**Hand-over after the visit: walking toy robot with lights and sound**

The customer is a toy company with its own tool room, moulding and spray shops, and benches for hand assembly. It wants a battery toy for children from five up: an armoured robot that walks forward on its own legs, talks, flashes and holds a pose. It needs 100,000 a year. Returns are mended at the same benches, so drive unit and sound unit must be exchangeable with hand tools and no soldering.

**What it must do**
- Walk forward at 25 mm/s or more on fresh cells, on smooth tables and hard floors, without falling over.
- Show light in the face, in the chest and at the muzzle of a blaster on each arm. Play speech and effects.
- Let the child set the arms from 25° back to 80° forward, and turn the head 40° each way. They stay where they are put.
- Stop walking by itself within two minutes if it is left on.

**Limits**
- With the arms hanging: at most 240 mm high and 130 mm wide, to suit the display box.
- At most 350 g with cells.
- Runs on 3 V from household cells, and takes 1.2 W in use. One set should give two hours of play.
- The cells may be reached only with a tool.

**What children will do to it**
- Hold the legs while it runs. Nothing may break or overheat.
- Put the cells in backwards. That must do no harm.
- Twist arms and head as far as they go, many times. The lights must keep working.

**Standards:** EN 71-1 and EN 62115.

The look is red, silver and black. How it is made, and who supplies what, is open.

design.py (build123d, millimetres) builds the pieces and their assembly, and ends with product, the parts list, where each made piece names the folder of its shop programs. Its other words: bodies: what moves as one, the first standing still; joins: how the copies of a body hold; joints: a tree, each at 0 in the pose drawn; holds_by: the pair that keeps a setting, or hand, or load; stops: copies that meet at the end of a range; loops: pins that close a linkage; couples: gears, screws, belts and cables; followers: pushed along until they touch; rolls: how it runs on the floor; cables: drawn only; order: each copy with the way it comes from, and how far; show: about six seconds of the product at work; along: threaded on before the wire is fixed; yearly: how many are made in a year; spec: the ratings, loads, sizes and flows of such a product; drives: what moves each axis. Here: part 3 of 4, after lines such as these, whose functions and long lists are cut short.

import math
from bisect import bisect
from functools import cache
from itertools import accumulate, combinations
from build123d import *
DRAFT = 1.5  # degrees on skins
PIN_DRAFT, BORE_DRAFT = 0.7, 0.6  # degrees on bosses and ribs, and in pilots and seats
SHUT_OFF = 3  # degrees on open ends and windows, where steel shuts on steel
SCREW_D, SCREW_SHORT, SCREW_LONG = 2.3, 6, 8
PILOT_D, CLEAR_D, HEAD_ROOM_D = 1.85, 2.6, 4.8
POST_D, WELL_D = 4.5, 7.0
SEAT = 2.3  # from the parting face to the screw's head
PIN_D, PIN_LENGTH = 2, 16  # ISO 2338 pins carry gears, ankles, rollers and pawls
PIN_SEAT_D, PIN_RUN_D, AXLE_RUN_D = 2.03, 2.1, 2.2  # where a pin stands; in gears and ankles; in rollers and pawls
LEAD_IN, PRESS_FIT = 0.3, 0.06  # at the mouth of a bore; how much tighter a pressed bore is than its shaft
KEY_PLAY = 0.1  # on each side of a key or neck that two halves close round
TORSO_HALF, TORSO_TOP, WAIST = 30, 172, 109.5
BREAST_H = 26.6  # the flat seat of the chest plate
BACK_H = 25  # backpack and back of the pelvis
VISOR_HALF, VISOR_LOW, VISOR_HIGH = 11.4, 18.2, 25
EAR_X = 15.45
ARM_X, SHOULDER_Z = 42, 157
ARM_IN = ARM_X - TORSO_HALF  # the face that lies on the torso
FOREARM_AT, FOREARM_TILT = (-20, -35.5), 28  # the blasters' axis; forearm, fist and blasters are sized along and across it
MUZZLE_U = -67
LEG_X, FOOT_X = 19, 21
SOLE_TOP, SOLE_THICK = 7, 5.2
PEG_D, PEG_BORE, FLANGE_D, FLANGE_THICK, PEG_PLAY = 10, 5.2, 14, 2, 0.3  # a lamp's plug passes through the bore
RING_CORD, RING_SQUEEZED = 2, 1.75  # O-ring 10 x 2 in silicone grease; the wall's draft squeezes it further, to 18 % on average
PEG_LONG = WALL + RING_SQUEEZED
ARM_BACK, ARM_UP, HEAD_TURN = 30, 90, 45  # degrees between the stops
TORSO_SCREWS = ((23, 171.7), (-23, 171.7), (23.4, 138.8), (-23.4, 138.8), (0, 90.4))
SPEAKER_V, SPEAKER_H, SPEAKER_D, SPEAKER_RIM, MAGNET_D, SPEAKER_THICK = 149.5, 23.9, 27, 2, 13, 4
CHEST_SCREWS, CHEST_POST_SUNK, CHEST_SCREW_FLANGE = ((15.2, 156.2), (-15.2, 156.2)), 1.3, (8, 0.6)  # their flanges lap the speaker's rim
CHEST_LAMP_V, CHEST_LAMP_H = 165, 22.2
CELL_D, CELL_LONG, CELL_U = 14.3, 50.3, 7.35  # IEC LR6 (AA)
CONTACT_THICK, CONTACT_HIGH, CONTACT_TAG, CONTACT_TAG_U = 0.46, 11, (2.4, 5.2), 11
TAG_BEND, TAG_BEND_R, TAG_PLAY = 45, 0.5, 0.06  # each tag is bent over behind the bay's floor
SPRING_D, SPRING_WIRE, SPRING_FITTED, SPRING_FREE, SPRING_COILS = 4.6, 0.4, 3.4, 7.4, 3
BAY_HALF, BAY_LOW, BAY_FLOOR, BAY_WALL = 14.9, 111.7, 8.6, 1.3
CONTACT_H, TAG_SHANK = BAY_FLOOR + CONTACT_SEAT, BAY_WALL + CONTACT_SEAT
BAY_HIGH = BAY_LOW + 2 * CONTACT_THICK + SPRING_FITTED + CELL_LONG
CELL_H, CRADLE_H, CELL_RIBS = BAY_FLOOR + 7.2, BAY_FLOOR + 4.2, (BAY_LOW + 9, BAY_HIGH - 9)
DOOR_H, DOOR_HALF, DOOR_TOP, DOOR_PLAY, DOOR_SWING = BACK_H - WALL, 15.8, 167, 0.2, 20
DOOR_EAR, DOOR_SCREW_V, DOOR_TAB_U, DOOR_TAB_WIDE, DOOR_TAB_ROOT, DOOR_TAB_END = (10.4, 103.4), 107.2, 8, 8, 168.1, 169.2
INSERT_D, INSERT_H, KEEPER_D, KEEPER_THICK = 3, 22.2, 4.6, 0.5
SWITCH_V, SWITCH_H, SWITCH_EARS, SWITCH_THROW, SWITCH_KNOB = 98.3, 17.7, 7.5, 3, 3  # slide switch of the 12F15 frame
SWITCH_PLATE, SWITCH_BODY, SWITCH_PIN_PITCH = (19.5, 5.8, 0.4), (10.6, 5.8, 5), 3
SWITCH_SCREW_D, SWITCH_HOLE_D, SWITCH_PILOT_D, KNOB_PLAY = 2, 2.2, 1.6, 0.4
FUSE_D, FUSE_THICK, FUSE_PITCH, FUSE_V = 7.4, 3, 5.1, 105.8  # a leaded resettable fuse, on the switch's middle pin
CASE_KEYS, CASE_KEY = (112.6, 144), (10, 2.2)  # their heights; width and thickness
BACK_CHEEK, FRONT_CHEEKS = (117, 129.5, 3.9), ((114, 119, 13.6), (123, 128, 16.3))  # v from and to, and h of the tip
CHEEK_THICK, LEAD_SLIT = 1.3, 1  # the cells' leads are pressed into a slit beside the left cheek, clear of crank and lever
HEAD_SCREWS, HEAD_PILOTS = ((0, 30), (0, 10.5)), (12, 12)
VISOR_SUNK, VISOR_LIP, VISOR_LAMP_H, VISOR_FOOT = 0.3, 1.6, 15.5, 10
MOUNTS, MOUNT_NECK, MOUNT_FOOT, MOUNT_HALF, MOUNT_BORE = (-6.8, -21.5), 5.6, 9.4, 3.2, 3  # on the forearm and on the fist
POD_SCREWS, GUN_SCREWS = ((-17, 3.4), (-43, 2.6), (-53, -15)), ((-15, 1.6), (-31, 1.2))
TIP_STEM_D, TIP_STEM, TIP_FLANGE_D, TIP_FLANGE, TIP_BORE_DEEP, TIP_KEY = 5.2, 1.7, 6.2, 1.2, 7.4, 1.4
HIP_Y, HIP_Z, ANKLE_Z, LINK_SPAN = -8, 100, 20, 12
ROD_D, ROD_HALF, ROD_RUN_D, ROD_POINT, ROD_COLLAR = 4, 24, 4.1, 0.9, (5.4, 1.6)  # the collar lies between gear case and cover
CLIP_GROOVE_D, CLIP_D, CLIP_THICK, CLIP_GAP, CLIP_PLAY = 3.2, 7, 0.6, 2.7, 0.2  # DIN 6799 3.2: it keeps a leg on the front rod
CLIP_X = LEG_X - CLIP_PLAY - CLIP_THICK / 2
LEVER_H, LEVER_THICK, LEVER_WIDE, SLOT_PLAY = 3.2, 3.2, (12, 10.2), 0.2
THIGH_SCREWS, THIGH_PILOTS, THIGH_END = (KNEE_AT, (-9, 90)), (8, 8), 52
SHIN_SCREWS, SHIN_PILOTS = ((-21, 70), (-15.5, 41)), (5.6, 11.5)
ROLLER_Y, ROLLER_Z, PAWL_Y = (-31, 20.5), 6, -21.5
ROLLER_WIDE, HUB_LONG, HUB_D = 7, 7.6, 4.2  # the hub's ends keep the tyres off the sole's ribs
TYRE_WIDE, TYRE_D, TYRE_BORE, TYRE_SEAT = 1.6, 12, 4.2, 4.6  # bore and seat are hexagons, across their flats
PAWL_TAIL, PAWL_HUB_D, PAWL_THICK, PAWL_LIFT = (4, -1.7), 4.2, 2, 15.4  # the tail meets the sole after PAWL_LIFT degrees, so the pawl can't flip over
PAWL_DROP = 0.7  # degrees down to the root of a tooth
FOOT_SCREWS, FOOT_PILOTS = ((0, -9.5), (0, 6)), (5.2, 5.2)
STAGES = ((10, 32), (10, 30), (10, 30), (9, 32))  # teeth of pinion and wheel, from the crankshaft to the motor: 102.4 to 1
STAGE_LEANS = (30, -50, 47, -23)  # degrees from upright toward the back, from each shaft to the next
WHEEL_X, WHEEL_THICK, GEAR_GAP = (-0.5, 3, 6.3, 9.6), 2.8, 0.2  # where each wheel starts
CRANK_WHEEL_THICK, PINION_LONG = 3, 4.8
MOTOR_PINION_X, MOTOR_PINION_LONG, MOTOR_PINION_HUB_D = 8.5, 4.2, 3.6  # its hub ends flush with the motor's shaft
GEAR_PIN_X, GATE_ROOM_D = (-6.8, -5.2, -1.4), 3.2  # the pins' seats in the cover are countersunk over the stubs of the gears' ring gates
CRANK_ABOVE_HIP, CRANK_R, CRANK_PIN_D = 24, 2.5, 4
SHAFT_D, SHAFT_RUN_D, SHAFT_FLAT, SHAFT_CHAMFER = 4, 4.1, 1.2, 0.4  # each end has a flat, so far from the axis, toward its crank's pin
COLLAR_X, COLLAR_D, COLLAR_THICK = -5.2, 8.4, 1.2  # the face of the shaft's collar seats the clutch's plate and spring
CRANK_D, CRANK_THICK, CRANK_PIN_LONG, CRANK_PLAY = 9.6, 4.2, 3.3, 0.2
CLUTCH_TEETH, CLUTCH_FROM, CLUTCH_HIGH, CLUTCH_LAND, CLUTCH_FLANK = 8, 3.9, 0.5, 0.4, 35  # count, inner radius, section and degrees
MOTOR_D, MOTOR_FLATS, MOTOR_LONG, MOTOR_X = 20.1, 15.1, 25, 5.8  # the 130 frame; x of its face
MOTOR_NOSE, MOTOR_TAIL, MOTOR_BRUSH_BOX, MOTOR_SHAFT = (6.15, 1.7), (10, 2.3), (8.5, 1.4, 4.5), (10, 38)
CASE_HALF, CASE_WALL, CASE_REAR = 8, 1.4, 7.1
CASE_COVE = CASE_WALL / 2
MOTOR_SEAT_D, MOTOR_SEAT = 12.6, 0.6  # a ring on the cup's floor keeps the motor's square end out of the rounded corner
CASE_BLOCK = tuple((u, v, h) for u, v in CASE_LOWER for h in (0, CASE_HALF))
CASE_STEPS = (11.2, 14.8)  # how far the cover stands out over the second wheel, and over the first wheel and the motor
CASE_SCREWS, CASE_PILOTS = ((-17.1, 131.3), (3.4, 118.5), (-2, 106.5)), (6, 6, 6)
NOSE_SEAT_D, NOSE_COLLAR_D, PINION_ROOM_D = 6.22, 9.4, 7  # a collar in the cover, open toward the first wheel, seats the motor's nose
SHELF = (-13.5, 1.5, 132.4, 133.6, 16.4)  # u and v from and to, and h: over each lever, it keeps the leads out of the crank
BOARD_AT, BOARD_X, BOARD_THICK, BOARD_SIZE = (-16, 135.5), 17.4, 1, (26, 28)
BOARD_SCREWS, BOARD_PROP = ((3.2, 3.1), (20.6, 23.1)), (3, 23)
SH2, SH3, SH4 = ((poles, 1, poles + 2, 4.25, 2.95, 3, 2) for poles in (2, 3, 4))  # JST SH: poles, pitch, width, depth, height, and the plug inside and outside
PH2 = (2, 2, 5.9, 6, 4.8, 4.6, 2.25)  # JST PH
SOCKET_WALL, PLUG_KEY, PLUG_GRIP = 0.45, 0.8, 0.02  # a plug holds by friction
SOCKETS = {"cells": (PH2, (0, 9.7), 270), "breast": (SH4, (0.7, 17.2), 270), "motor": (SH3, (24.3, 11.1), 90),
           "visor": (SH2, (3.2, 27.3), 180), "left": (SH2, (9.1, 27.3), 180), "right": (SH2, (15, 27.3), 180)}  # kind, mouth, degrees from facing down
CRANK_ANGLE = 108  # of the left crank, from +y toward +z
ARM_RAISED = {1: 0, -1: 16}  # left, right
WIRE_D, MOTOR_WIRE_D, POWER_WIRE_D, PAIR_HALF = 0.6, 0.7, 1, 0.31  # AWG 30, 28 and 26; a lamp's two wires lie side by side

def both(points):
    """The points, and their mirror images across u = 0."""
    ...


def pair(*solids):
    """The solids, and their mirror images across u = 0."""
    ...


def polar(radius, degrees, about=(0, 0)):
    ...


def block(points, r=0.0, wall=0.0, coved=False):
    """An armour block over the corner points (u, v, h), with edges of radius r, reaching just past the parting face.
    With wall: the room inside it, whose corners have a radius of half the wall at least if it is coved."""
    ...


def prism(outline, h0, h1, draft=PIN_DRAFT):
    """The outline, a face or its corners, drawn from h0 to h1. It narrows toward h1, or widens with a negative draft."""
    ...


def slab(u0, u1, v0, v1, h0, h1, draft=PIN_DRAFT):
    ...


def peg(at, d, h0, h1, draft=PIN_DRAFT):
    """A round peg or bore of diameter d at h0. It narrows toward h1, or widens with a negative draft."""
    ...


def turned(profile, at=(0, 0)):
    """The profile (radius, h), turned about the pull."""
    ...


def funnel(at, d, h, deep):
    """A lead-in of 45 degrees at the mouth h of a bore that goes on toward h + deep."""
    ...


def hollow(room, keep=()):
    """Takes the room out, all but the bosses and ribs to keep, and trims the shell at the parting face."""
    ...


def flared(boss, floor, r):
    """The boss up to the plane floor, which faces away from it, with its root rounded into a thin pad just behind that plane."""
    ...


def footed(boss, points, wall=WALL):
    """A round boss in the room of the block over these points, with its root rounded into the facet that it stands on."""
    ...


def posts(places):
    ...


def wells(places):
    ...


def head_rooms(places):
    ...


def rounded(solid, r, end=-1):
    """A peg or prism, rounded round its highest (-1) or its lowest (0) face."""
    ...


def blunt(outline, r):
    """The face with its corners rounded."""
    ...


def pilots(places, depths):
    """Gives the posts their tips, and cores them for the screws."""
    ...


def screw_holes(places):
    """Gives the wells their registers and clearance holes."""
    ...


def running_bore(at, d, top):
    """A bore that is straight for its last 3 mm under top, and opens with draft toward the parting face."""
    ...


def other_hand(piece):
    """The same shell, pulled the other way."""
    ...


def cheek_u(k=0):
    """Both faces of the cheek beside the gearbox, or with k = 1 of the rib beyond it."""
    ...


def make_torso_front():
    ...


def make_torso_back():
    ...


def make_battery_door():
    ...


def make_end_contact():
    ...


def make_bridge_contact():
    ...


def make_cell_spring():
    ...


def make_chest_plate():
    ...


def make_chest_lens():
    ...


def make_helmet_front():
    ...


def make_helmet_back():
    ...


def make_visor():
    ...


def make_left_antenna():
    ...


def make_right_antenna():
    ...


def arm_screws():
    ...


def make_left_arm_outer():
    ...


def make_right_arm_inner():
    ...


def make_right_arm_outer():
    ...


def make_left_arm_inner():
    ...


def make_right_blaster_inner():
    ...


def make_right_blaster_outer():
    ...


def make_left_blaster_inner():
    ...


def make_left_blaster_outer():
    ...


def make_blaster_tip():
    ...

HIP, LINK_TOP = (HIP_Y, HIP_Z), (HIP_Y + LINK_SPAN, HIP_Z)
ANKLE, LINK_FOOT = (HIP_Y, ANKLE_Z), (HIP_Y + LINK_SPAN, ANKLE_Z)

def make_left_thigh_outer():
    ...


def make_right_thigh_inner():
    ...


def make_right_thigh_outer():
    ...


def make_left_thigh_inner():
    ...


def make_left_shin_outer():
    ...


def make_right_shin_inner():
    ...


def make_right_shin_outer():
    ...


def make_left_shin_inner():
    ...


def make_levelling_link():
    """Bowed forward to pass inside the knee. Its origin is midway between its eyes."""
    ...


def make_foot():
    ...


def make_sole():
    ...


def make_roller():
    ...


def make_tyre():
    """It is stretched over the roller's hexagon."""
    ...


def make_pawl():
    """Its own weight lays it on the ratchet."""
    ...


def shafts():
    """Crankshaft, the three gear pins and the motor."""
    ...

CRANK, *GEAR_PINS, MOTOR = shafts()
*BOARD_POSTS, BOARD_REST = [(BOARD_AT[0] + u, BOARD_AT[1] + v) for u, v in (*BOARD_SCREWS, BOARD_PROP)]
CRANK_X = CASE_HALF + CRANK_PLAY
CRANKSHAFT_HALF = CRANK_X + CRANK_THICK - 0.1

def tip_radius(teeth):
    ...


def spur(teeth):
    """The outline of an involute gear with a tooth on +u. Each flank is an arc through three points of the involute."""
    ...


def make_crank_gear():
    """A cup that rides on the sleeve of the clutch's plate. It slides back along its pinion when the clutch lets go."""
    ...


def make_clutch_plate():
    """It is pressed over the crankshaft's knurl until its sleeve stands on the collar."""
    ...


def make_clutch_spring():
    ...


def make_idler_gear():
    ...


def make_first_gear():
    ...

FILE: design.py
def make_motor_pinion():
    """It is pressed on until the ram meets the end of the shaft."""
    with BuildPart() as pinion:
        add(prism(spur(STAGES[3][0]), 0, MOTOR_PINION_LONG, 0))
        add(peg((0, 0), MOTOR_PINION_HUB_D, MOTOR_PINION_LONG, MOTOR_X + MOTOR_SHAFT[0] - MOTOR_PINION_X))
        Hole((PIN_D - PRESS_FIT) / 2)
        add(funnel((0, 0), PIN_D - PRESS_FIT, 0, LEAD_IN), mode=Mode.SUBTRACT)
    return pinion.part


def make_crank():
    """Its bore fits the shaft's flat one way only, and it is pressed on up to the flat's shoulder."""
    with BuildPart() as crank:
        add(peg((0, 0), CRANK_D, CRANK_THICK, 0))
        with BuildSketch():
            Circle((SHAFT_D - PRESS_FIT) / 2)
            with Locations((SHAFT_FLAT - PRESS_FIT / 2, 0)):
                Rectangle(SHAFT_D, SHAFT_D, align=(Align.MIN, Align.CENTER), mode=Mode.SUBTRACT)
        extrude(amount=CRANK_THICK, mode=Mode.SUBTRACT)
        chamfer(crank.faces().sort_by(Axis.Z)[0].inner_wires()[0].edges(), LEAD_IN)
        add(peg((CRANK_R, 0), CRANK_PIN_D, CRANK_THICK, CRANK_THICK + CRANK_PIN_LONG, 0))
        chamfer(crank.edges().sort_by(Axis.Z)[-1], 0.5)
    return crank.part


def rod_profile(d, half, point, collar_d, collar_from, collar_thick):
    """Radius and h round a pointed rod with one collar."""
    r, top = d / 2, collar_from + collar_thick
    return [(0, -half), (r - point, -half), (r, point - half), (r, collar_from), (collar_d / 2, collar_from), (collar_d / 2, top), (r, top),
            (r, half - point), (r - point, half), (0, half)]


CRANKSHAFT_PROFILE = rod_profile(SHAFT_D, CRANKSHAFT_HALF, SHAFT_CHAMFER, COLLAR_D, COLLAR_X - COLLAR_THICK, COLLAR_THICK)
HIP_ROD_PROFILE = rod_profile(ROD_D, ROD_HALF, ROD_POINT, ROD_COLLAR[0], -ROD_COLLAR[1] / 2, ROD_COLLAR[1])
CLIP_GROOVES = [(s * CLIP_X - CLIP_THICK / 2 - 0.025, s * CLIP_X + CLIP_THICK / 2 + 0.025) for s in (-1, 1)]


def make_crankshaft():
    """Its two flats face opposite ways, and set the cranks half a turn apart. It is knurled beside the collar, under the clutch's sleeve."""
    with BuildPart() as shaft:
        add(turned(CRANKSHAFT_PROFILE))
        add([slab(s * SHAFT_FLAT, s * SHAFT_D, -SHAFT_D, SHAFT_D, s * CRANK_X, s * (CRANKSHAFT_HALF + 1), 0) for s in (-1, 1)], mode=Mode.SUBTRACT)
    return shaft.part


def make_hip_rod():
    """It is pressed into the gear case up to its collar. Both rods are alike; only the front one gets clips."""
    with BuildPart() as bar:
        add(turned(HIP_ROD_PROFILE))
        add([turned([(CLIP_GROOVE_D / 2, h0), (ROD_D, h0), (ROD_D, h1), (CLIP_GROOVE_D / 2, h1)]) for h0, h1 in CLIP_GROOVES], mode=Mode.SUBTRACT)
    return bar.part


def motor_outline(grow):
    """The can of the 130 frame, with play or a wall round it."""
    return Face(Wire.make_circle(MOTOR_D / 2 + grow)).intersect(Face.make_rect(30, MOTOR_FLATS + 2 * grow)).faces()[0]


def motor_room(h0, h1):
    return prism(motor_outline(0.05), h1, h0, -BORE_DRAFT).moved(Pos(*MOTOR))


def case_body(cover, wall=0.0):
    """The case holds the motor in a cup; the cover steps out over the two upper wheels."""
    cup = MOTOR_LONG - MOTOR_X + 0.1 + MOTOR_SEAT + CASE_WALL
    deep = CASE_STEPS[1] if cover else cup
    lower = block(CASE_BLOCK, 0, wall, True)
    motor = prism(blunt(motor_outline(0.35 + CASE_WALL - wall), 1.1 + CASE_WALL - wall), -0.5 - wall / 3, deep - wall).moved(Pos(*MOTOR))
    drums = [peg(at, 2 * (tip_radius(teeth) + 0.45 + CASE_WALL - wall), high - 0.1 - wall, -0.4 - wall / 3, -PIN_DRAFT)
             for at, (_, teeth), high in zip(GEAR_PINS[1:], STAGES[2:], CASE_STEPS)]
    return [lower, *(rounded(drum, CASE_COVE + CASE_WALL - wall) for drum in (motor, *(drums if cover else [])))]


def case_relief(cover):
    """The shelf over the lever, a swelling round the rear rod's collar, and a fillet at the foot of the cup and of each drum."""
    (_, cup, *drums), over = case_body(cover), block([(u, v, 1.2 * h) for u, v, h in CASE_BLOCK])
    steps = zip(drums, GEAR_PINS[1:]) if cover else [(cup, MOTOR)]
    feet = [s for drum, at in steps for s in flared(drum, Plane((*at, CASE_HALF), z_dir=(0, 0, -1)), CASE_COVE).intersect(over).solids()]
    return [slab(*SHELF[:4], CASE_HALF - 0.5, SHELF[4]), peg(LINK_TOP, ROD_COLLAR[0] + 2.4, -0.3, CASE_HALF - 0.5, DRAFT), *feet]


def rod_hubs():
    return [footed(peg(at, ROD_D + 3.6, -2, 30, -PIN_DRAFT), CASE_BLOCK, CASE_WALL) for at in (HIP, LINK_TOP)]


def rod_seats(d, play):
    """Bores for both hip rods, each with the room for half of its collar."""
    return [s for at in (HIP, LINK_TOP) for s in (running_bore(at, d, CASE_HALF), peg(at, ROD_COLLAR[0] + 0.2, ROD_COLLAR[1] / 2 + play, -1, -SHUT_OFF))]


def pin_seat(at, bottom):
    """Straight for its last 3 mm, and drafted from there to its mouth."""
    r = PIN_SEAT_D / 2
    return turned([(0, bottom), (r, bottom), (r, bottom - 3), (r + 10 * math.tan(math.radians(BORE_DRAFT)), bottom - 13), (0, bottom - 13)], at)


def case_notches():
    """For the torso's keys."""
    half = CASE_KEY[1] / 2 + KEY_PLAY
    return [slab(CASE_REAR - 2, CASE_REAR + 1, v - half, v + half, CASE_KEY[0] / 2 + 2 * KEY_PLAY, -1, -SHUT_OFF) for v in CASE_KEYS]


def gear_case_openings():
    """The screws' wells and the seat of the motor's tail."""
    return [*head_rooms(CASE_SCREWS), peg(MOTOR, MOTOR_TAIL[0] + 0.1, MOTOR_LONG - MOTOR_X - 1, 30, 0)]


def brush_slot():
    half = MOTOR_BRUSH_BOX[0] / 2 + 1.3
    return slab(MOTOR[0] - half, MOTOR[0] + half, MOTOR[1] + 5, MOTOR[1] + 11.5, -1, MOTOR_LONG - MOTOR_X + 0.05, SHUT_OFF)


def make_gear_case():
    rests = (WHEEL_X[1] - PINION_LONG, WHEEL_X[2] - PINION_LONG, WHEEL_X[2] - GEAR_GAP)  # x of each gear's inner end
    with BuildPart() as case:
        add(case_body(False) + case_relief(False))
        screw_wells = [footed(well, CASE_BLOCK, CASE_WALL) for well in wells(CASE_SCREWS)]
        seat = peg(MOTOR, MOTOR_SEAT_D, MOTOR_LONG - MOTOR_X + 0.1, 30, -SHUT_OFF)
        # a boss under each gear; two of them reach on into the cover. The front well gives way to the sliding crank gear
        can = motor_room(-MOTOR_X - 1, MOTOR_LONG - MOTOR_X + 0.1 + MOTOR_SEAT + 0.5)
        bosses = [peg(at, 4, max(GEAR_GAP - x, -2), 30, -PIN_DRAFT).cut(can) for at, x in zip(GEAR_PINS, rests)]
        gear_room = peg(CRANK, 2 * tip_radius(STAGES[0][1]) + 0.7, CLUTCH_HIGH + 3 * CRANK_PLAY - WHEEL_X[0], -3, -PIN_DRAFT)
        hollow(case_body(False, CASE_WALL), [*(well.cut(gear_room) for well in screw_wells), *rod_hubs(), *bosses, seat])
        add([peg(at, 4, 0.5, GEAR_GAP - x).cut(can) for at, x in zip(GEAR_PINS, rests) if x > GEAR_GAP])
        add([brush_slot(), *case_notches(), *gear_case_openings()], mode=Mode.SUBTRACT)
        add([pin_seat(at, 0.1 - x) for at, x in zip(GEAR_PINS, GEAR_PIN_X)], mode=Mode.SUBTRACT)
        add([peg(CRANK, SHAFT_RUN_D, -1, 30, 0), *rod_seats(ROD_D - PRESS_FIT, 0)], mode=Mode.SUBTRACT)
        add([funnel(at, PIN_SEAT_D, GEAR_GAP - x, LEAD_IN) for at, x in zip(GEAR_PINS, rests)], mode=Mode.SUBTRACT)
        screw_holes(CASE_SCREWS)
    return other_hand(case.part)


def gear_cover_openings():
    """The motor pinion's room, and the pilots of the board's screws."""
    return [peg(MOTOR, PINION_ROOM_D, MOTOR_X + MOTOR_NOSE[1] + 0.2, 30, -SHUT_OFF),
            *(peg(at, PILOT_D, BOARD_X + 1, BOARD_X + BOARD_THICK - SCREW_SHORT - 0.6, BORE_DRAFT) for at in BOARD_POSTS)]


def make_gear_cover():
    with BuildPart() as cover:
        add(case_body(True) + case_relief(True))
        # two posts and a rest for the board, and a cap over each gear's pin
        add([peg(at, POST_D, BOARD_X, -0.3, -BORE_DRAFT) for at in BOARD_POSTS] + [peg(BOARD_REST, 2.4, BOARD_X, CASE_STEPS[1] - 0.5, -SHUT_OFF)])
        add([peg(at, POST_D - 0.1, x + PIN_LENGTH + 1.2, CASE_HALF - 0.5, -PIN_DRAFT) for at, x in zip(GEAR_PINS, GEAR_PIN_X)])
        ends = [x + WHEEL_THICK + GEAR_GAP for x in WHEEL_X[1:]]
        rests = [peg(at, 4, x, 30, -PIN_DRAFT) for at, x in zip(GEAR_PINS, ends)]
        wheel_room = peg(GEAR_PINS[2], 2 * tip_radius(STAGES[3][1]) + 0.7, 0, 30, 0.3)
        rests[1] -= wheel_room
        # the collar that seats the motor's nose and stops its face, and the boss round the rear post's pilot
        collar = peg(MOTOR, NOSE_COLLAR_D, MOTOR_X + 0.05, 30, -PIN_DRAFT).cut(peg(MOTOR, NOSE_SEAT_D, MOTOR_X, 31, BORE_DRAFT), wheel_room,
                                                                               funnel(MOTOR, NOSE_SEAT_D, MOTOR_X + 0.05, LEAD_IN))
        hollow(case_body(True, CASE_WALL), [*posts(CASE_SCREWS), *rod_hubs(), *rests, collar, peg(BOARD_POSTS[1], POST_D - 0.5, BOARD_X - 6.8, 30, -PIN_DRAFT)])
        add([*case_notches(), *gear_cover_openings()], mode=Mode.SUBTRACT)
        add([peg(at, PIN_SEAT_D, 1, x + PIN_LENGTH + 0.1, 0) for at, x in zip(GEAR_PINS, GEAR_PIN_X)], mode=Mode.SUBTRACT)
        add([peg(CRANK, SHAFT_RUN_D, -1, 30, 0), *rod_seats(ROD_RUN_D, KEY_PLAY)], mode=Mode.SUBTRACT)
        add([funnel(at, PIN_SEAT_D, x, (GATE_ROOM_D - PIN_SEAT_D) / 2) for at, x in zip(GEAR_PINS, ends)], mode=Mode.SUBTRACT)
        pilots(CASE_SCREWS, CASE_PILOTS)
    return cover.part


def make_sound_board():
    with BuildPart() as board:
        with BuildSketch():
            Rectangle(*BOARD_SIZE, align=(Align.MIN, Align.MIN))
            with Locations(*BOARD_SCREWS):
                Circle(CLEAR_D / 2, mode=Mode.SUBTRACT)
        extrude(amount=BOARD_THICK)
    return board.part


# ======== Bought parts

def make_screw(long):
    """Pan-head tapping screw 2.3, with a cross recess."""
    with BuildPart() as screw:
        add(turned([(0, -long), (0.25, -long), (SCREW_D / 2, 1.84 - long), (SCREW_D / 2, 0), (2.2, 0), (2.2, 1.1), (1.95, 1.6), (1.45, 1.9),
                    (0, 1.9)]))
        add([slab(-u, u, -v, v, 2, 0.9, 6) for u, v in ((1.1, 0.25), (0.25, 1.1))], mode=Mode.SUBTRACT)
    return screw.part


def make_chest_screw():
    """The same with a washer head."""
    with BuildPart() as screw:
        add(make_screw(SCREW_LONG))
        Cylinder(CHEST_SCREW_FLANGE[0] / 2, CHEST_SCREW_FLANGE[1], align=(Align.CENTER, Align.CENTER, Align.MIN))
    return screw.part


def make_switch_screw():
    """Pan-head tapping screw 2, with a cross recess."""
    with BuildPart() as screw:
        add(turned([(0, -SCREW_SHORT), (0.2, -SCREW_SHORT), (SWITCH_SCREW_D / 2, 1.6 - SCREW_SHORT), (SWITCH_SCREW_D / 2, 0), (1.9, 0), (1.9, 0.95),
                    (1.7, 1.4), (1.3, 1.65), (0, 1.65)]))
        add([slab(-u, u, -v, v, 1.7, 0.7, 6) for u, v in ((1, 0.22), (0.22, 1))], mode=Mode.SUBTRACT)
    return screw.part


def make_door_screw():
    """ISO 7045 M2 x 6."""
    with BuildPart() as screw:
        add(turned([(0, -6), (0.76, -6), (1, -5.76), (1, 0), (2, 0), (2, 0.75), (1.75, 1.3), (1.2, 1.6), (0, 1.6)]))
        add([slab(-u, u, -v, v, 1.7, 0.7, 6) for u, v in ((1, 0.22), (0.22, 1))], mode=Mode.SUBTRACT)
    return screw.part


def make_sleeve(outside, inside, long):
    with BuildPart() as sleeve:
        with BuildSketch():
            Circle(outside / 2)
            Circle(inside / 2, mode=Mode.SUBTRACT)
        extrude(amount=long)
    return sleeve.part


def make_pin():
    """ISO 2338."""
    with BuildPart() as pin:
        Cylinder(PIN_D / 2, PIN_LENGTH, align=(Align.CENTER, Align.CENTER, Align.MIN))
        chamfer(pin.edges().filter_by(GeomType.CIRCLE), 0.2)
    return pin.part


def make_clip():
    """DIN 6799."""
    with BuildPart() as clip:
        with BuildSketch():
            Circle(CLIP_D / 2)
            Circle(CLIP_GROOVE_D / 2, mode=Mode.SUBTRACT)
            Rectangle(CLIP_D, CLIP_GAP, align=(Align.MIN, Align.CENTER), mode=Mode.SUBTRACT)
        extrude(amount=CLIP_THICK)
    return clip.part


def plug_nose(kind, grip=0.0):
    """What goes into the socket, whose mouth lies at v = 0: a block with a key on top."""
    (_, _, wide, _, high, inside, _), wall = kind, SOCKET_WALL - grip / 2
    return [slab(wall - wide / 2, wide / 2 - wall, -0.5, inside, wall, high - wall, 0),
            slab(-PLUG_KEY / 2, PLUG_KEY / 2, -0.5, inside / 2, high / 2, high, 0)]


def make_socket(kind):
    _, _, wide, deep, high, _, _ = kind
    with BuildPart() as socket:
        Box(wide, deep, high, align=(Align.CENTER, Align.MIN, Align.MIN))
        add(plug_nose(kind), mode=Mode.SUBTRACT)
    return socket.part


def make_plug(kind):
    _, _, wide, _, high, _, outside = kind
    with BuildPart() as plug:
        add([*plug_nose(kind, PLUG_GRIP), slab(-wide / 2, wide / 2, -outside, -0.1, 0.15, high, 0)])
    return plug.part


def make_fuse():
    """A disc; its long leg lies on the switch's pin."""
    with BuildPart() as fuse:
        Cylinder(FUSE_D / 2, FUSE_THICK)
        fillet(fuse.edges().filter_by(GeomType.CIRCLE), 0.8)
        add([slab(u - 0.25, u + 0.25, v, 0, -0.25, 0.25, 0)
             for u, v in ((FUSE_PITCH / 2, SWITCH_V + 0.7 - FUSE_V), (-FUSE_PITCH / 2, -FUSE_D / 2 - 1))])
    return fuse.part


def make_friction_ring():
    with BuildPart() as ring:
        Torus((PEG_D + RING_CORD) / 2, RING_CORD / 2)
    return ring.part


def make_cell():
    with BuildPart() as cell:
        r, shoulder = CELL_D / 2, CELL_LONG - 1.2
        add(turned([(0, 0), (r - 0.4, 0), (r, 0.5), (r, shoulder - 0.5), (r - 0.4, shoulder), (2.55, shoulder), (2.55, CELL_LONG), (0, CELL_LONG)]))
    return cell.part


def make_lamp():
    """3 mm LED."""
    with BuildPart() as lamp:
        add([peg((0, 0), 3.8, 0, 1, 0), peg((0, 0), 3, 1, 3.7, 0)])
        with Locations((0, 0, 3.7)):
            Sphere(1.5)
        add(pair(slab(1, 1.5, -0.25, 0.25, 0, -4, 0)))
    return lamp.part


def make_motor_can():
    wide, high, long = MOTOR_BRUSH_BOX
    with BuildPart() as can:
        add([prism(motor_outline(0), 0, -MOTOR_LONG, 0), peg((0, 0), MOTOR_NOSE[0], 0, MOTOR_NOSE[1], 0),
             peg((0, 0), MOTOR_TAIL[0], -MOTOR_LONG, -MOTOR_LONG - MOTOR_TAIL[1], 0)])
        # the brush box with its two solder tags
        add(slab(-wide / 2, wide / 2, 0, MOTOR_FLATS / 2 + high, -MOTOR_LONG, long - MOTOR_LONG, 0))
        add(pair(slab(3.4, 3.8, MOTOR_FLATS / 2, MOTOR_FLATS / 2 + high + 1.6, 1.2 - MOTOR_LONG, 3.2 - MOTOR_LONG, 0)))
        Hole(PIN_D / 2 + 0.03)
    return can.part


def make_motor_rotor():
    with BuildPart() as shaft:
        add(peg((0, 0), PIN_D, MOTOR_SHAFT[0], MOTOR_SHAFT[0] - MOTOR_SHAFT[1], 0))
    return shaft.part


def make_capacitor():
    """A ceramic disc; its two legs reach the motor's tags."""
    with BuildPart() as disc:
        add(peg((0, 0), 4, -0.8, 0.8, 0))
        add(pair(prism([(0.9, -1), (1.4, -1), (3.4, -4.6), (3.4, -7), (2.9, -7), (2.9, -4.7)], 0.3, 0.8, 0)))
    return disc.part


def make_speaker():
    with BuildPart() as speaker:
        r, m = SPEAKER_D / 2, MAGNET_D / 2
        add(turned([(0, -0.6), (m - 1, -1.2), (r - 1.2, -0.3), (r - 1.2, 0), (r, 0), (r, -SPEAKER_RIM), (m, -SPEAKER_RIM), (m, -SPEAKER_THICK),
                    (0, -SPEAKER_THICK)]))
        add([slab(-11, -8.5, v - 0.8, v + 0.8, 0.5 - SPEAKER_RIM, -SPEAKER_RIM - 1, 0) for v in (-5.2, -2.4)])
    return speaker.part


def make_switch_frame():
    (long, wide, thick), (body, _, deep) = SWITCH_PLATE, SWITCH_BODY
    with BuildPart() as frame:
        add([slab(-long / 2, long / 2, -wide / 2, wide / 2, 0, -thick, 0), slab(-body / 2, body / 2, -wide / 2, wide / 2, 0, -thick - deep, 0)])
        add([slab(u - 0.2, u + 0.2, -0.7, 0.7, -deep, -thick - deep - 2.2, 0) for u in (-SWITCH_PIN_PITCH, 0, SWITCH_PIN_PITCH)])
        reach = (SWITCH_KNOB + SWITCH_THROW) / 2
        add([slab(-reach, reach, -SWITCH_KNOB / 2 - 0.05, SWITCH_KNOB / 2 + 0.05, 1, -2, 0),
             slab(-reach - 1, reach + 1, -2.25, 2.25, -0.95, -2.55, 0)], mode=Mode.SUBTRACT)
        with Locations(*both([(SWITCH_EARS, 0)])):
            Hole(SWITCH_HOLE_D / 2)
    return frame.part


def make_switch_slider():
    with BuildPart() as slider:
        add([slab(-SWITCH_KNOB / 2, SWITCH_KNOB / 2, -SWITCH_KNOB / 2, SWITCH_KNOB / 2, -1, 9, 0), slab(-2.4, 2.4, -2.2, 2.2, -1, -2.5, 0)])
    return slider.part


# ======== Where everything stands. A side is 1 for the robot's left (+x) and -1 for its right

SIDES = {1: "left", -1: "right"}
FRONT, SIDE = Plane.XZ.location, Plane.YZ.location  # h toward -y, and h toward +x
HEAD = Pos(0, 0, TORSO_TOP) * FRONT
CHEST_PLATE = FRONT * Pos(0, 0, BREAST_H)
BOARD = SIDE * Pos(*BOARD_AT, BOARD_X)
MOUTHS = {name: BOARD * Pos(*at, BOARD_THICK) * Rot(0, 0, turn) for name, (_, at, turn) in SOCKETS.items()}
TWO_POLE = [name for name, (kind, *_) in SOCKETS.items() if kind == SH2]
SWITCH = Pos(0, SWITCH_H, SWITCH_V) * Rot(-90, 0, 0)
BAY_ENDS = [Pos(0, CONTACT_H, v) for v in (BAY_LOW, BAY_HIGH - CONTACT_THICK)]
FLIP = Rot(180, 0, 0)
SWITCH_PIN_Y = SWITCH_H - SWITCH_PLATE[2] - SWITCH_BODY[2] - 1.6
FUSE = Pos(-FUSE_PITCH / 2, SWITCH_PIN_Y, FUSE_V) * FRONT


def swing(side):
    """The leg's angle about +x: its slot points at the crank pin."""
    u, v = polar(side * CRANK_R, CRANK_ANGLE, (0, CRANK_ABOVE_HIP))
    return -math.degrees(math.atan2(u, v))


def arm(side):
    return Pos(side * ARM_X, 0, SHOULDER_Z) * Rot(-ARM_RAISED[side], 0, 0) * SIDE


def blaster(side):
    return arm(side) * Pos(*FOREARM_AT) * Rot(0, 0, FOREARM_TILT)


def tip(side):
    return blaster(side) * Pos(MUZZLE_U, 0, 0) * Rot(0, -90, 0)


def leg(side):
    return Pos(side * LEG_X, *HIP) * Rot(swing(side), 0, 0) * Pos(0, -HIP_Y, -HIP_Z) * SIDE


def link(side):
    return Pos(side * FOOT_X, *LINK_TOP) * Rot(swing(side), 0, 0) * Pos(0, 0, (ANKLE_Z - HIP_Z) / 2) * SIDE


def foot(side):
    return Pos(side * FOOT_X, *polar(HIP_Z - ANKLE_Z, swing(side) - 90, (0, HIP_Z - ANKLE_Z + SOLE_TOP)))


def axle(side, y, z=ROLLER_Z):
    return foot(side) * Pos(0, y, z - SOLE_TOP) * SIDE


def gear_turns():
    """The angle of each shaft from the crank up, so that every tooth stands in a gap."""
    turns = [CRANK_ANGLE]
    for (pinion, wheel), lean in zip(STAGES, STAGE_LEANS):
        turns.append((90 - lean + 180 + 180 / pinion - (turns[-1] - 90 + lean) * wheel / pinion) % 360)
    return turns


def gear(k, x):
    return SIDE * Pos(*shafts()[k], x) * Rot(0, 0, gear_turns()[k])


def screwed(frame, places, way):
    """Screws through the wells at these places; their heads lie toward way along h."""
    return [frame * Pos(*at, way * SEAT) * (FLIP if way < 0 else Pos()) for at in places]


def spot(frame, *point):
    return [round(k, 3) for k in (frame * Pos(*point)).position]


LAMPS = {"Visor lamp": HEAD * Pos(0, (VISOR_LOW + VISOR_HIGH) / 2, VISOR_LAMP_H - 1), "Chest lamp": FRONT * Pos(0, CHEST_LAMP_V, CHEST_LAMP_H - 1),
         **{side: tip(side) * Pos(0, 0, -TIP_STEM - TIP_FLANGE - 1) for side in SIDES}}
SCREWS = {"torso": screwed(FRONT, TORSO_SCREWS, -1), "head": screwed(HEAD, HEAD_SCREWS, -1), "gearbox": screwed(SIDE, CASE_SCREWS, -1),
          "board": [BOARD * Pos(*at, BOARD_THICK) for at in BOARD_SCREWS],
          **{f"{name} {part}": places for side, name in SIDES.items() for part, places in (
              ("arm", screwed(arm(side), arm_screws(), -side)), ("blaster", screwed(blaster(side), GUN_SCREWS if side > 0 else POD_SCREWS, -side)),
              ("thigh", screwed(leg(side), THIGH_SCREWS,
                                -side)), ("shin", screwed(leg(side), SHIN_SCREWS, -side)), ("foot", screwed(foot(side), FOOT_SCREWS, -1)))}}

if __name__ == "__main__":
    screw, chest_screw, switch_screw = make_screw(SCREW_SHORT), make_chest_screw(), make_switch_screw()
    pin, clip, socket, plug = make_pin(), make_clip(), make_socket(SH2), make_plug(SH2)
    ring, lamp, cell, blaster_tip, levelling_link = make_friction_ring(), make_lamp(), make_cell(), make_blaster_tip(), make_levelling_link()
    foot_shell, sole, roller, tyre, pawl = make_foot(), make_sole(), make_roller(), make_tyre(), make_pawl()
    idler, crank, hip_rod, end_contact, spring = make_idler_gear(), make_crank(), make_hip_rod(), make_end_contact(), make_cell_spring()
    assembly = Compound(children=[
        FRONT * make_torso_front(),  # Torso front-1
        FRONT * make_torso_back(),  # Torso back-1
        CHEST_PLATE * make_chest_plate(),  # Chest plate-1
        CHEST_PLATE * make_chest_lens(),  # Chest lens-1
        FRONT * Pos(0, 0, -DOOR_H) * make_battery_door(),  # Battery door-1
        Pos(0, BACK_H, DOOR_SCREW_V) * Rot(-90, 0, 0) * make_door_screw(),  # Door screw-1
        Pos(0, DOOR_H - 0.2, DOOR_SCREW_V) * Rot(90, 0, 0) * make_sleeve(KEEPER_D, 2, KEEPER_THICK),  # Retaining washer-1
        Pos(0, INSERT_H, DOOR_SCREW_V) * Rot(-90, 0, 0) * make_sleeve(INSERT_D, 2, -3),  # Door insert-1
        BAY_ENDS[0] * end_contact,  # End contact-1
        BAY_ENDS[0] * Pos(0, 0, CONTACT_THICK) * Rot(0, 180, 0) * end_contact,  # End contact-2
        BAY_ENDS[1] * make_bridge_contact(),  # Bridge contact-1
        Pos(CELL_U, CELL_H, BAY_LOW + CONTACT_THICK) * spring,  # Cell spring-1
        Pos(-CELL_U, CELL_H, BAY_HIGH - CONTACT_THICK) * FLIP * spring,  # Cell spring-2
        Pos(CELL_U, CELL_H, BAY_LOW + CONTACT_THICK + SPRING_FITTED) * cell,  # Cell-1
        Pos(-CELL_U, CELL_H, BAY_HIGH - CONTACT_THICK - SPRING_FITTED) * FLIP * cell,  # Cell-2
        SWITCH * make_switch_frame(),  # Switch-1
        SWITCH * Pos(SWITCH_THROW / 2, 0, 0) * make_switch_slider(),  # Switch slider-1
        *[SWITCH * Pos(*at, -SWITCH_PLATE[2]) * FLIP * switch_screw for at in both([(SWITCH_EARS, 0)])],  # Switch screw
        FRONT * Pos(0, SPEAKER_V, SPEAKER_H) * make_speaker(),  # Speaker-1
        LAMPS["Chest lamp"] * lamp,  # Chest lamp-1
        *[FRONT * Pos(*at, SPEAKER_H - SPEAKER_RIM) * FLIP * chest_screw for at in CHEST_SCREWS],  # Chest screw
        FUSE * make_fuse(),  # Fuse-1
        BOARD * make_sound_board(),  # Sound board-1
        MOUTHS["cells"] * make_socket(PH2),  # Supply socket-1
        MOUTHS["cells"] * make_plug(PH2),  # Supply plug-1
        MOUTHS["breast"] * make_socket(SH4),  # Speaker socket-1
        MOUTHS["breast"] * make_plug(SH4),  # Speaker plug-1
        MOUTHS["motor"] * make_socket(SH3),  # Motor socket-1
        MOUTHS["motor"] * make_plug(SH3),  # Motor plug-1
        *[MOUTHS[name] * socket for name in TWO_POLE],  # Socket
        *[MOUTHS[name] * plug for name in TWO_POLE],  # Plug
        SIDE * make_gear_case(),  # Gear case-1
        SIDE * make_gear_cover(),  # Gear cover-1
        SIDE * Pos(*MOTOR, MOTOR_X) * make_motor_can(),  # Motor-1
        SIDE * Pos(*MOTOR, MOTOR_X) * make_motor_rotor(),  # Motor rotor-1

        Pos(MOTOR_X - MOTOR_LONG + 8.5, MOTOR[0], MOTOR[1] + MOTOR_FLATS / 2 + 1.2) * Rot(0, 0, -90) * make_capacitor(),  # Motor capacitor-1
        gear(4, MOTOR_PINION_X) * make_motor_pinion(),  # Motor pinion-1
        gear(3, WHEEL_X[3]) * make_first_gear(),  # First gear-1
        *[gear(k, WHEEL_X[k]) * idler for k in (1, 2)],  # Idler gear
        gear(0, WHEEL_X[0]) * make_crank_gear(),  # Crank gear-1
        gear(0, COLLAR_X) * make_clutch_plate(),  # Clutch plate-1
        gear(0, COLLAR_X) * make_clutch_spring(),  # Clutch spring-1
        gear(0, 0) * make_crankshaft(),  # Crankshaft-1
        *[gear(0, side * CRANK_X) * Rot(0, 90 - 90 * side, 0) * crank for side in SIDES],  # Crank
        *[SIDE * Pos(*at, x) * pin for at, x in zip(GEAR_PINS, GEAR_PIN_X)],  # Gear pin
        *[SIDE * Pos(*at) * hip_rod for at in (HIP, LINK_TOP)],  # Hip rod
        *[SIDE * Pos(*HIP, side * CLIP_X - CLIP_THICK / 2) * Rot(0, 0, swing(side) - 90) * clip for side in SIDES],  # Hip clip
        HEAD * make_helmet_front(),  # Helmet front-1
        HEAD * make_helmet_back(),  # Helmet back-1
        HEAD * make_visor(),  # Visor-1
        LAMPS["Visor lamp"] * lamp,  # Visor lamp-1
        Pos(EAR_X, 0, TORSO_TOP) * SIDE * make_left_antenna(),  # Left antenna-1
        Pos(-EAR_X, 0, TORSO_TOP) * SIDE * make_right_antenna(),  # Right antenna-1
        *[arm(side) * Pos(0, 0, -side * (ARM_IN + PEG_LONG - RING_SQUEEZED / 2)) * ring for side in SIDES],  # Friction ring
        Pos(0, 0, TORSO_TOP - PEG_LONG + RING_SQUEEZED / 2) * ring,  # Friction ring-3
        arm(1) * make_left_arm_outer(),  # Left arm outer-1
        arm(1) * make_left_arm_inner(),  # Left arm inner-1
        arm(-1) * make_right_arm_outer(),  # Right arm outer-1
        arm(-1) * make_right_arm_inner(),  # Right arm inner-1
        blaster(1) * make_left_blaster_outer(),  # Left blaster outer-1
        blaster(1) * make_left_blaster_inner(),  # Left blaster inner-1
        blaster(-1) * make_right_blaster_outer(),  # Right blaster outer-1
        blaster(-1) * make_right_blaster_inner(),  # Right blaster inner-1
        *[tip(side) * blaster_tip for side in SIDES],  # Blaster tip
        *[LAMPS[side] * lamp for side in SIDES],  # Blaster lamp
        leg(1) * make_left_thigh_outer(),  # Left thigh outer-1
        leg(1) * make_left_thigh_inner(),  # Left thigh inner-1
        leg(-1) * make_right_thigh_outer(),  # Right thigh outer-1
        leg(-1) * make_right_thigh_inner(),  # Right thigh inner-1
        leg(1) * make_left_shin_outer(),  # Left shin outer-1
        leg(1) * make_left_shin_inner(),  # Left shin inner-1
        leg(-1) * make_right_shin_outer(),  # Right shin outer-1
        leg(-1) * make_right_shin_inner(),  # Right shin inner-1
        *[link(side) * levelling_link for side in SIDES],  # Levelling link
        *[foot(side) * foot_shell for side in SIDES],  # Foot
        *[foot(side) * sole for side in SIDES],  # Sole
        *[axle(side, y) * roller for side in SIDES for y in ROLLER_Y],  # Roller
        *[axle(side, y) * Pos(0, 0, s * (ROLLER_WIDE - TYRE_WIDE) / 2) * tyre for side in SIDES for y in ROLLER_Y for s in (-1, 1)],  # Tyre
        *[axle(side, PAWL_Y) * pawl for side in SIDES],  # Pawl
        *[axle(side, y) * Pos(0, 0, -PIN_LENGTH / 2) * pin for side in SIDES for y in (*ROLLER_Y, PAWL_Y)],  # Axle
        *[axle(side, *at) * Pos(0, 0, -PIN_LENGTH / 2) * pin for side in SIDES for at in (ANKLE, LINK_FOOT)],  # Ankle pin
        *[place * screw for places in SCREWS.values() for place in places],  # Screw
    ])


# ======== The product

RED, SILVER, BLACK, TINT, WHITE = "#e0201a plastic", "#d4d6dc paint", "#1c1c1e plastic", "translucent #b0101a plastic", "white plastic"
ALONG_X, ALONG_Y, ALONG_Z = [1, 0, 0], [0, 1, 0], [0, 0, 1]
LEG_SWING = math.degrees(math.asin(CRANK_R / CRANK_ABOVE_HIP))
SPUR_SHAFTS = (("crank", "Crank gear-1"), ("third gear", "Idler gear-1"), ("second gear", "Idler gear-2"), ("first gear", "First gear-1"),
               ("motor", "Motor pinion-1"))
PLUGS = [*((f"{name} socket-1", f"{name} plug-1") for name in ("Supply", "Speaker", "Motor")), *((f"Socket-{k + 1}", f"Plug-{k + 1}") for k in range(len(TWO_POLE)))]
MOTOR_NAME, SWITCH_NAME = "brushed DC motor, 130 frame, knurled shaft, 3 V, 8700 rpm, stall 2.9 mN m at 1.05 A", "slide switch SPDT, 12F15 frame, 1 A"


def made(material, finish, *names, **more):
    return {name: {"folder": name.lower().replace(" ", "_"), "material": material, "finish": finish, **more} for name in names}


def halves(*parts):
    return [f"{side} {part} {half}" for part in parts for side in ("Left", "Right") for half in ("outer", "inner")]


def half(side, part, which):
    return f"{SIDES[side].capitalize()} {part} {which}-1"


def nth(name, side, k=0, each=1):
    """The copy of a piece that each side has so many of."""
    return f"{name}-{each * (side < 0) + k + 1}"


def screws(group):
    first = sum(len(SCREWS[g]) for g in list(SCREWS)[:list(SCREWS).index(group)])
    return [f"Screw-{first + k + 1}" for k in range(len(SCREWS[group]))]


def put(copies, way=None, travel=12, **more):
    return {"put": [copies] if isinstance(copies, str) else copies, **({"from": list(way), "travel": travel} if way else {}), **more}


def group(name, *steps):
    return {"group": name, "steps": list(steps)}


def hinge(name, on, at, axis=ALONG_X, **more):
    return {"name": name, "type": "hinge", "on": on, "moves": name, "at": at, "axis": axis, **more}


def way(frame, *direction):
    return [round(b - a, 4) for a, b in zip((frame * Pos()).position, (frame * Pos(*direction)).position)]


def limb_bodies(side):
    s = SIDES[side]
    return {f"{s} arm": [*(half(side, part, h) for part in ("arm", "blaster") for h in ("outer", "inner")), nth("Blaster tip", side),
                         nth("Blaster lamp", side), nth("Friction ring", side), *screws(f"{s} arm"), *screws(f"{s} blaster")],
            f"{s} hip": [*(half(side, part, h) for part in ("thigh", "shin") for h in ("outer", "inner")), nth("Ankle pin", side, 0, 2),
                         *screws(f"{s} thigh"), *screws(f"{s} shin")],
            f"{s} link": [nth("Levelling link", side)], f"{s} pawl": [nth("Pawl", side)],
            f"{s} ankle": [nth("Foot", side), nth("Sole", side), nth("Ankle pin", side, 1, 2), *(nth("Axle", side, k, 3) for k in range(3)),
                           *screws(f"{s} foot")],
            **{f"{s} {end} roller": [nth("Roller", side, k, 2), *(nth("Tyre", side, 2 * k + j, 4) for j in (0, 1))]
               for k, end in enumerate(("toe", "heel"))}}


def limb_joints(side):
    s, stroke = SIDES[side], [-LEG_SWING - swing(side), LEG_SWING - swing(side)]
    return [hinge(f"{s} arm", "frame", [side * TORSO_HALF, 0, SHOULDER_Z], [-1, 0, 0],
                  range=[-ARM_BACK - ARM_RAISED[side], ARM_UP - ARM_RAISED[side]], holds_by=[nth("Friction ring", side), "Torso front-1"]),
            hinge(f"{s} hip", "frame", [side * LEG_X, *HIP], range=stroke), hinge(f"{s} link", "frame", [side * FOOT_X, *LINK_TOP], range=stroke),
            hinge(f"{s} ankle", f"{s} hip", spot(axle(side, *ANKLE)), range=[-stroke[1], -stroke[0]]),
            *(hinge(f"{s} {end} roller", f"{s} ankle", spot(axle(side, y))) for end, y in zip(("toe", "heel"), ROLLER_Y)),
            hinge(f"{s} pawl", f"{s} ankle", spot(axle(side, PAWL_Y)), range=[-PAWL_LIFT, PAWL_DROP])]


def limb_loops(side):
    s = SIDES[side]
    return [{"between": [f"{s} hip", "crank"], "type": "slot",
             "at": [side * (LEG_X - LEVER_H - LEVER_THICK / 2), *polar(side * CRANK_R, CRANK_ANGLE, CRANK)], "axis": ALONG_X,
             "along": way(leg(side), 0, 1, 0)},
            {"between": [f"{s} link", f"{s} ankle"], "at": spot(axle(side, *LINK_FOOT)), "axis": ALONG_X}]


def leg_steps(side):
    s, out, inward = SIDES[side], (side, 0, 0), (-side, 0, 0)
    wheels = [group(f"{s} roller {k}", put(nth("Roller", side, k, 2)), put(nth("Tyre", side, 2 * k, 4), (-1, 0, 0), 5),
                    put(nth("Tyre", side, 2 * k + 1, 4), ALONG_X, 5), put(nth("Axle", side, k, 3), ALONG_X, 14)) for k in (0, 1)]
    return [*wheels, group(f"{s} pawl", put(nth("Pawl", side)), put(nth("Axle", side, 2, 3), ALONG_X, 14)),
            group(f"{s} leg", put(nth("Sole", side)), put(f"@{s} roller 0", ALONG_Z, 10), put(f"@{s} roller 1", ALONG_Z, 10),
                  put(f"@{s} pawl", ALONG_Z, 14), put(nth("Foot", side), ALONG_Z, 10), put(screws(f"{s} foot"), (0, 0, -1)),
                  put(nth("Levelling link", side), ALONG_Z, 10), put([nth("Ankle pin", side, k, 2) for k in (0, 1)], out, 16),
                  put(half(side, "thigh", "outer"), out), put(half(side, "thigh", "inner"), inward), put(screws(f"{s} thigh"), inward, 16),
                  put(half(side, "shin", "outer"), out, 24), put(half(side, "shin", "inner"), inward, 24), put(screws(f"{s} shin"), inward, 20))]


def arm_steps(side):
    s, inward = SIDES[side], (-side, 0, 0)
    return [group(f"{s} tip", put(nth("Blaster tip", side)), put(nth("Blaster lamp", side), way(tip(side), 0, 0, -1), 6)),
            group(f"{s} blaster", put(half(side, "blaster", "outer")), put(f"@{s} tip", inward, 6), put(half(side, "blaster", "inner"), inward),
                  put(screws(f"{s} blaster"), inward, 14)),
            group(f"{s} arm", put(half(side, "arm", "outer")), put(f"@{s} blaster", inward), put(half(side, "arm", "inner"), inward),
                  put(screws(f"{s} arm"), inward, 18), put(nth("Friction ring", side), in_place="opened"))]


def wire(colour, d, *corners):
    """A lead through the corners (body, point), which are rounded off."""
    points, through = [Vector(p) for _, p in corners], []
    runs = [b - a for a, b in zip(points, points[1:])]
    for k in range(1, len(runs)):
        back = min(runs[k - 1].length / (1 if k == 1 else 2), runs[k].length / (1 if k == len(runs) - 1 else 2), 6) - 0.02
        through += [(corners[k][0], points[k] - runs[k - 1].normalized() * back, runs[k - 1]),
                    (corners[k][0], points[k] + runs[k].normalized() * back, runs[k])]
    through = [(corners[0][0], points[0], runs[0]), *through, (corners[-1][0], points[-1], runs[-1])]
    through = [t for k, t in enumerate(through) if k in (0,
                                                         len(through) - 1) or ((t[1] - through[k - 1][1]).length > 0.3 and (t[1] - points[-1]).length > 0.3)]
    return {"d": d, "finish": f"{colour} plastic",
            "through": [[body, [round(k, 2) for k in p], [round(k, 3) for k in t.normalized()]] for body, p, t in through]}


def on(body, frame, *points):
    return [(body, spot(frame, *p)) for p in points]


def inside(*points):
    """Corners in the torso."""
    return on("frame", Pos(), *points)


def from_plug(name, pole, out=3.2):
    """Out of the back of a plug; poles count from 0."""
    poles, pitch, _, _, high, _, outside = SOCKETS[name][0]
    return on("frame", MOUTHS[name], *(((pole - (poles - 1) / 2) * pitch, -outside - v, high / 2) for v in (0, out)))


def down_arm(side, s):
    """Through the shoulder's peg and the grip, down the arm and into the blaster, to one leg of its lamp."""
    body, h = f"{SIDES[side]} arm", s * PAIR_HALF
    return [*on(body, arm(side), (h, 0, -side * (ARM_IN + 1.5)), (h, 0, 0), (h, -20, 0), (h, -33, h)),
            *on(body, blaster(side), (10, -14.4, h), (MOUNTS[0] + 0.1, -14.4, h), (MOUNTS[0] + 0.3, -2.6, h), (-17, -3, h), (-31, -3.1, h),
                (-38, -2.1, h), (-44, -1.8, h), (-52, 0, s * 1.25)),
            *on(body, LAMPS[side], (s * 1.25, 0, -4))]


def supply_leads():
    """From the plus contact to the fuse; then from the switch and the minus contact up the slit, along the shelf and into the plug."""
    tag_y, tag_z = polar(CONTACT_TAG[1] - TAG_SHANK - 0.8, 180 + TAG_BEND, (BAY_FLOOR - BAY_WALL - 0.3, 0))
    tag_low, tag_high = (BAY_LOW + CONTACT_THICK / 2 + s * tag_z for s in (1, -1))
    slit, shelf = cheek_u()[1] + LEAD_SLIT / 2, SHELF[3] + 0.8

    def onward(k):
        y, x = 6.3 - 1.05 * k, 14.1 - 1.1 * k
        return [*inside((slit, y, BACK_CHEEK[0] - 3), (slit, y, shelf + 1.2 - 1.2 * k), (x, y - 9.4, shelf), (x, -18 - 0.4 * k, shelf),
                        (x - 1, -21.8, 138.8 + 1.8 * k)),
                *from_plug("cells", 1 - k, 4.8)[::-1]]
    return [wire("red", POWER_WIRE_D, *inside((-CONTACT_TAG_U + 1, tag_y, tag_high), (-8.9, tag_y - 0.9, 111.5), (-8.9, tag_y - 0.7, 107.8), (-8, 10, 104)),
                 *on("frame", FUSE, (-FUSE_PITCH / 2, -FUSE_D / 2 - 0.6, 0))),
            wire("red", POWER_WIRE_D, *inside((-SWITCH_PIN_PITCH, SWITCH_PIN_Y, SWITCH_V + 0.7), (-SWITCH_PIN_PITCH + 1, 8.9, 101.4), (3, 9, 101.6),
                                              (8.7, 9.4, 105), (8.7, 5.8, 108.5), (8.8, 6.2, 111.6)), *onward(0)),
            wire("black", POWER_WIRE_D, *inside((CONTACT_TAG_U, tag_y, tag_low)), *onward(1))]


def breast_lead(colour, pole, *corners):
    """From the front shell in a loop over the right shelf, and across in front of the gearbox: long enough to be plugged in with the shell lying open."""
    k, (*_, z) = 0.75 * pole, from_plug("breast", pole)[0][1]
    loop = inside((-21.5 + k, -15, 145 - k), (-21.5 + k, -3 - k, 141), (-10 - k, -3 - k, 141), (-10 - k, -18.6, 145.5 - k), (-3, -18.7, 149 - k),
                  (10.6, -18.7, 149 - k), (15, -20.4, z - 2))
    return wire(colour, WIRE_D, *corners, *loop, *from_plug("breast", pole, 3.4)[::-1])


def leads():
    out, top = supply_leads(), MOTOR[1] + MOTOR_FLATS / 2 + 2.5  # just over the gearbox
    for k, (s, colour) in enumerate(((-1, "red"), (1, "black"))):
        h, tag = s * PAIR_HALF, SPEAKER_V - 3.8 - s * 1.4
        out += [wire(colour, MOTOR_WIRE_D, *from_plug("motor", 2 * k, 3.6 - s * 0.4),
                     *inside((19.9, 12.6 - s * 0.4, 163.5 - s * 0.4), (19.9, 3.9 - s * 0.4, 165), (11, 3.9 - s * 0.4, 164.6), (4, 6 - s * 0.4, 162),
                             (-10 - 2 * k, 6 - s * 0.4, 162), (-12.4 - 4.4 * k, 3.6, top - 0.4), (-13.6 - k * 3.2, MOTOR[0] + s * 3.6 + 4, top + 1)),
                     *on("frame", SIDE * Pos(*MOTOR, MOTOR_X), (s * 3.6, MOTOR_FLATS / 2 + 2.8, 2.4 - MOTOR_LONG))),
                breast_lead(colour, 2 + k, *inside((-11, -21.2, tag), (-19.5 + 0.8 * k, -20.8, tag))),
                breast_lead(colour, 1 - k, *on("frame", LAMPS["Chest lamp"], (s * 1.25, 0, -3 + k)),
                            *inside((-4 + 2 * k, -18.4 - 0.8 * k, 162), (-22.4 - 0.8 * k, -18.4 - 0.8 * k, 162), (-22.4 - 0.8 * k, -18.4 - 0.8 * k, 149))),
                wire(colour, WIRE_D, *from_plug("visor", k),
                     *inside((14.4, -12.8 - s * 0.5, 167.8), (11, -9 - s * 0.5, top), (5.4, -0.8 - 2 * h, top - 0.2), (h, -h, top - 0.2)),
                     *on("head", HEAD, (h, -0.4, 0), (h, 4.6, 0), (s * 4.5, 7.4, 2), (s * 4.5, 15, 2), (s * 1.25, (VISOR_LOW + VISOR_HIGH) / 2, 4)),
                     *on("head", LAMPS["Visor lamp"], (s * 1.25, 0, -4))),
                wire(colour, WIRE_D, *from_plug("left", k, 3.6),
                     *inside((24.8, -10.4 - s * 0.5, 168), (23.2, -11 - s * 0.5, 159 - h), (22.2 - 2 * h, h, SHOULDER_Z)), *down_arm(1, s)),
                wire(colour, WIRE_D, *from_plug("right", k),
                     *inside((14.4, -1 - s * 0.5, 167.8), (10, 2.2 - s * 0.4, 165.2), (0, 2.6 - s * 0.4, 165), (-9, 6 - s * 0.4, 166),
                             (-22.7 + h, 6 - s * 0.4, 167.4), (-22.4 + 2 * h, h, SHOULDER_Z)), *down_arm(-1, s))]
    return out


def plug_in(name):
    """A plug at the board's top edge comes in from the front, and is pushed down."""
    return put(f"Plug-{TWO_POLE.index(name) + 1}", path=[[0, 0, 3.5], [0, -25, 0]])


product = {
    "name": "Walking toy robot with lights and sound",
    "yearly": 100000,
    "pieces": {
        **made("ABS", SILVER, "Torso front", "Torso back", "Battery door", "Left antenna", "Right antenna", *halves("shin")),
        **made("ABS", RED, "Helmet front", "Helmet back", "Chest plate", "Foot", *halves("arm", "thigh")),
        **made("ABS", BLACK, "Sole", "Levelling link", "Gear case", "Gear cover", *halves("blaster")),
        **made("PS", TINT, "Visor"), **made("PC", TINT, "Chest lens", "Blaster tip"),
        **made("acetal (POM)", WHITE, "Motor pinion", "First gear", "Idler gear", "Crank gear", "Crank", "Roller", "Pawl"),
        **made("PA6", WHITE, "Clutch plate"), **made("spring steel", "steel", "Clutch spring"), **made("TPE", "black rubber", "Tyre"),
        **made("cold-heading steel C10C", "zinc steel", "Crankshaft", "Hip rod"),
        **made("steel DC01", "nickel", "End contact", "Bridge contact", set=True), **made("spring steel", "nickel", "Cell spring"),
        **made("FR4", "green", "Sound board"),
        "Motor": {"bought": MOTOR_NAME, "material": "steel", "finish": "zinc steel", "grams": 16},
        "Motor rotor": {"bought": MOTOR_NAME, "material": "steel", "finish": "steel", "grams": 1},
        "Motor capacitor": {"bought": "ceramic disc capacitor 100 nF 50 V", "material": "ceramic", "finish": "orange plastic", "grams": 0.2},
        "Switch": {"bought": SWITCH_NAME, "material": "steel", "finish": "zinc steel", "grams": 0.9},
        "Switch slider": {"bought": SWITCH_NAME, "material": "PA6", "finish": "black plastic", "grams": 0.1},
        "Speaker": {"bought": "speaker 27 mm, 8 ohm, 0.5 W", "material": "steel", "finish": "zinc steel", "grams": 4.5},
        **{name: {"bought": "LED 3", "finish": "clear red"} for name in ("Visor lamp", "Chest lamp", "Blaster lamp")},
        "Cell": {"bought": "CELL AA", "grams": 23},
        "Friction ring": {"bought": f"ORING {PEG_D}x{RING_CORD}"},
        "Screw": {"bought": f"TAPPING {SCREW_D}x{SCREW_SHORT}"},
        "Switch screw": {"bought": f"TAPPING {SWITCH_SCREW_D}x{SCREW_SHORT}"},
        "Chest screw": {"bought": f"washer-head tapping screw {SCREW_D} x {SCREW_LONG}, flange {CHEST_SCREW_FLANGE[0]}", "material": "steel",
                        "finish": "zinc steel", "grams": 0.6,
                        "threads": [{"male": True, "d": SCREW_D, "pitch": -1, "from": [0, 0, 0], "to": [0, 0, -SCREW_LONG]}]},
        "Fuse": {"bought": "resettable fuse (PTC), radial, holds 0.9 A, trips at 1.8 A, 0.1 ohm", "material": "ceramic",
                 "finish": "yellow plastic", "grams": 0.3},
        **{name: {"bought": bought, "material": "PA6", "finish": WHITE, "grams": grams} for name, bought, grams in (
            ("Supply socket", "JST PH socket S2B-PH-K, 2 poles, 2 A", 0.15), ("Supply plug", "JST PH plug PHR-2, 2 poles, 2 A", 0.1),
            ("Speaker socket", "JST SH socket SM04B-SRSS-TB, 4 poles, 1 A", 0.08), ("Speaker plug", "JST SH plug SHR-04V-S-B, 4 poles, 1 A", 0.05),
            ("Motor socket", "JST SH socket SM03B-SRSS-TB, 3 poles, 1 A", 0.07), ("Motor plug", "JST SH plug SHR-03V-S-B, 3 poles, 1 A", 0.04),
            ("Socket", "JST SH socket SM02B-SRSS-TB, 2 poles, 1 A", 0.06), ("Plug", "JST SH plug SHR-02V-S-B, 2 poles, 1 A", 0.03))},
        "Hip clip": {"bought": f"DIN6799 {CLIP_GROOVE_D}"},
        "Door screw": {"bought": "ISO7045 M2x6"},
        "Door insert": {"bought": "INSERT M2x3"},
        "Retaining washer": {"bought": "nylon screw-retaining washer M2", "material": "PA6", "finish": WHITE, "grams": 0.01},
        **{name: {"bought": f"ISO2338 {PIN_D}x{PIN_LENGTH}"} for name in ("Gear pin", "Axle", "Ankle pin")}},
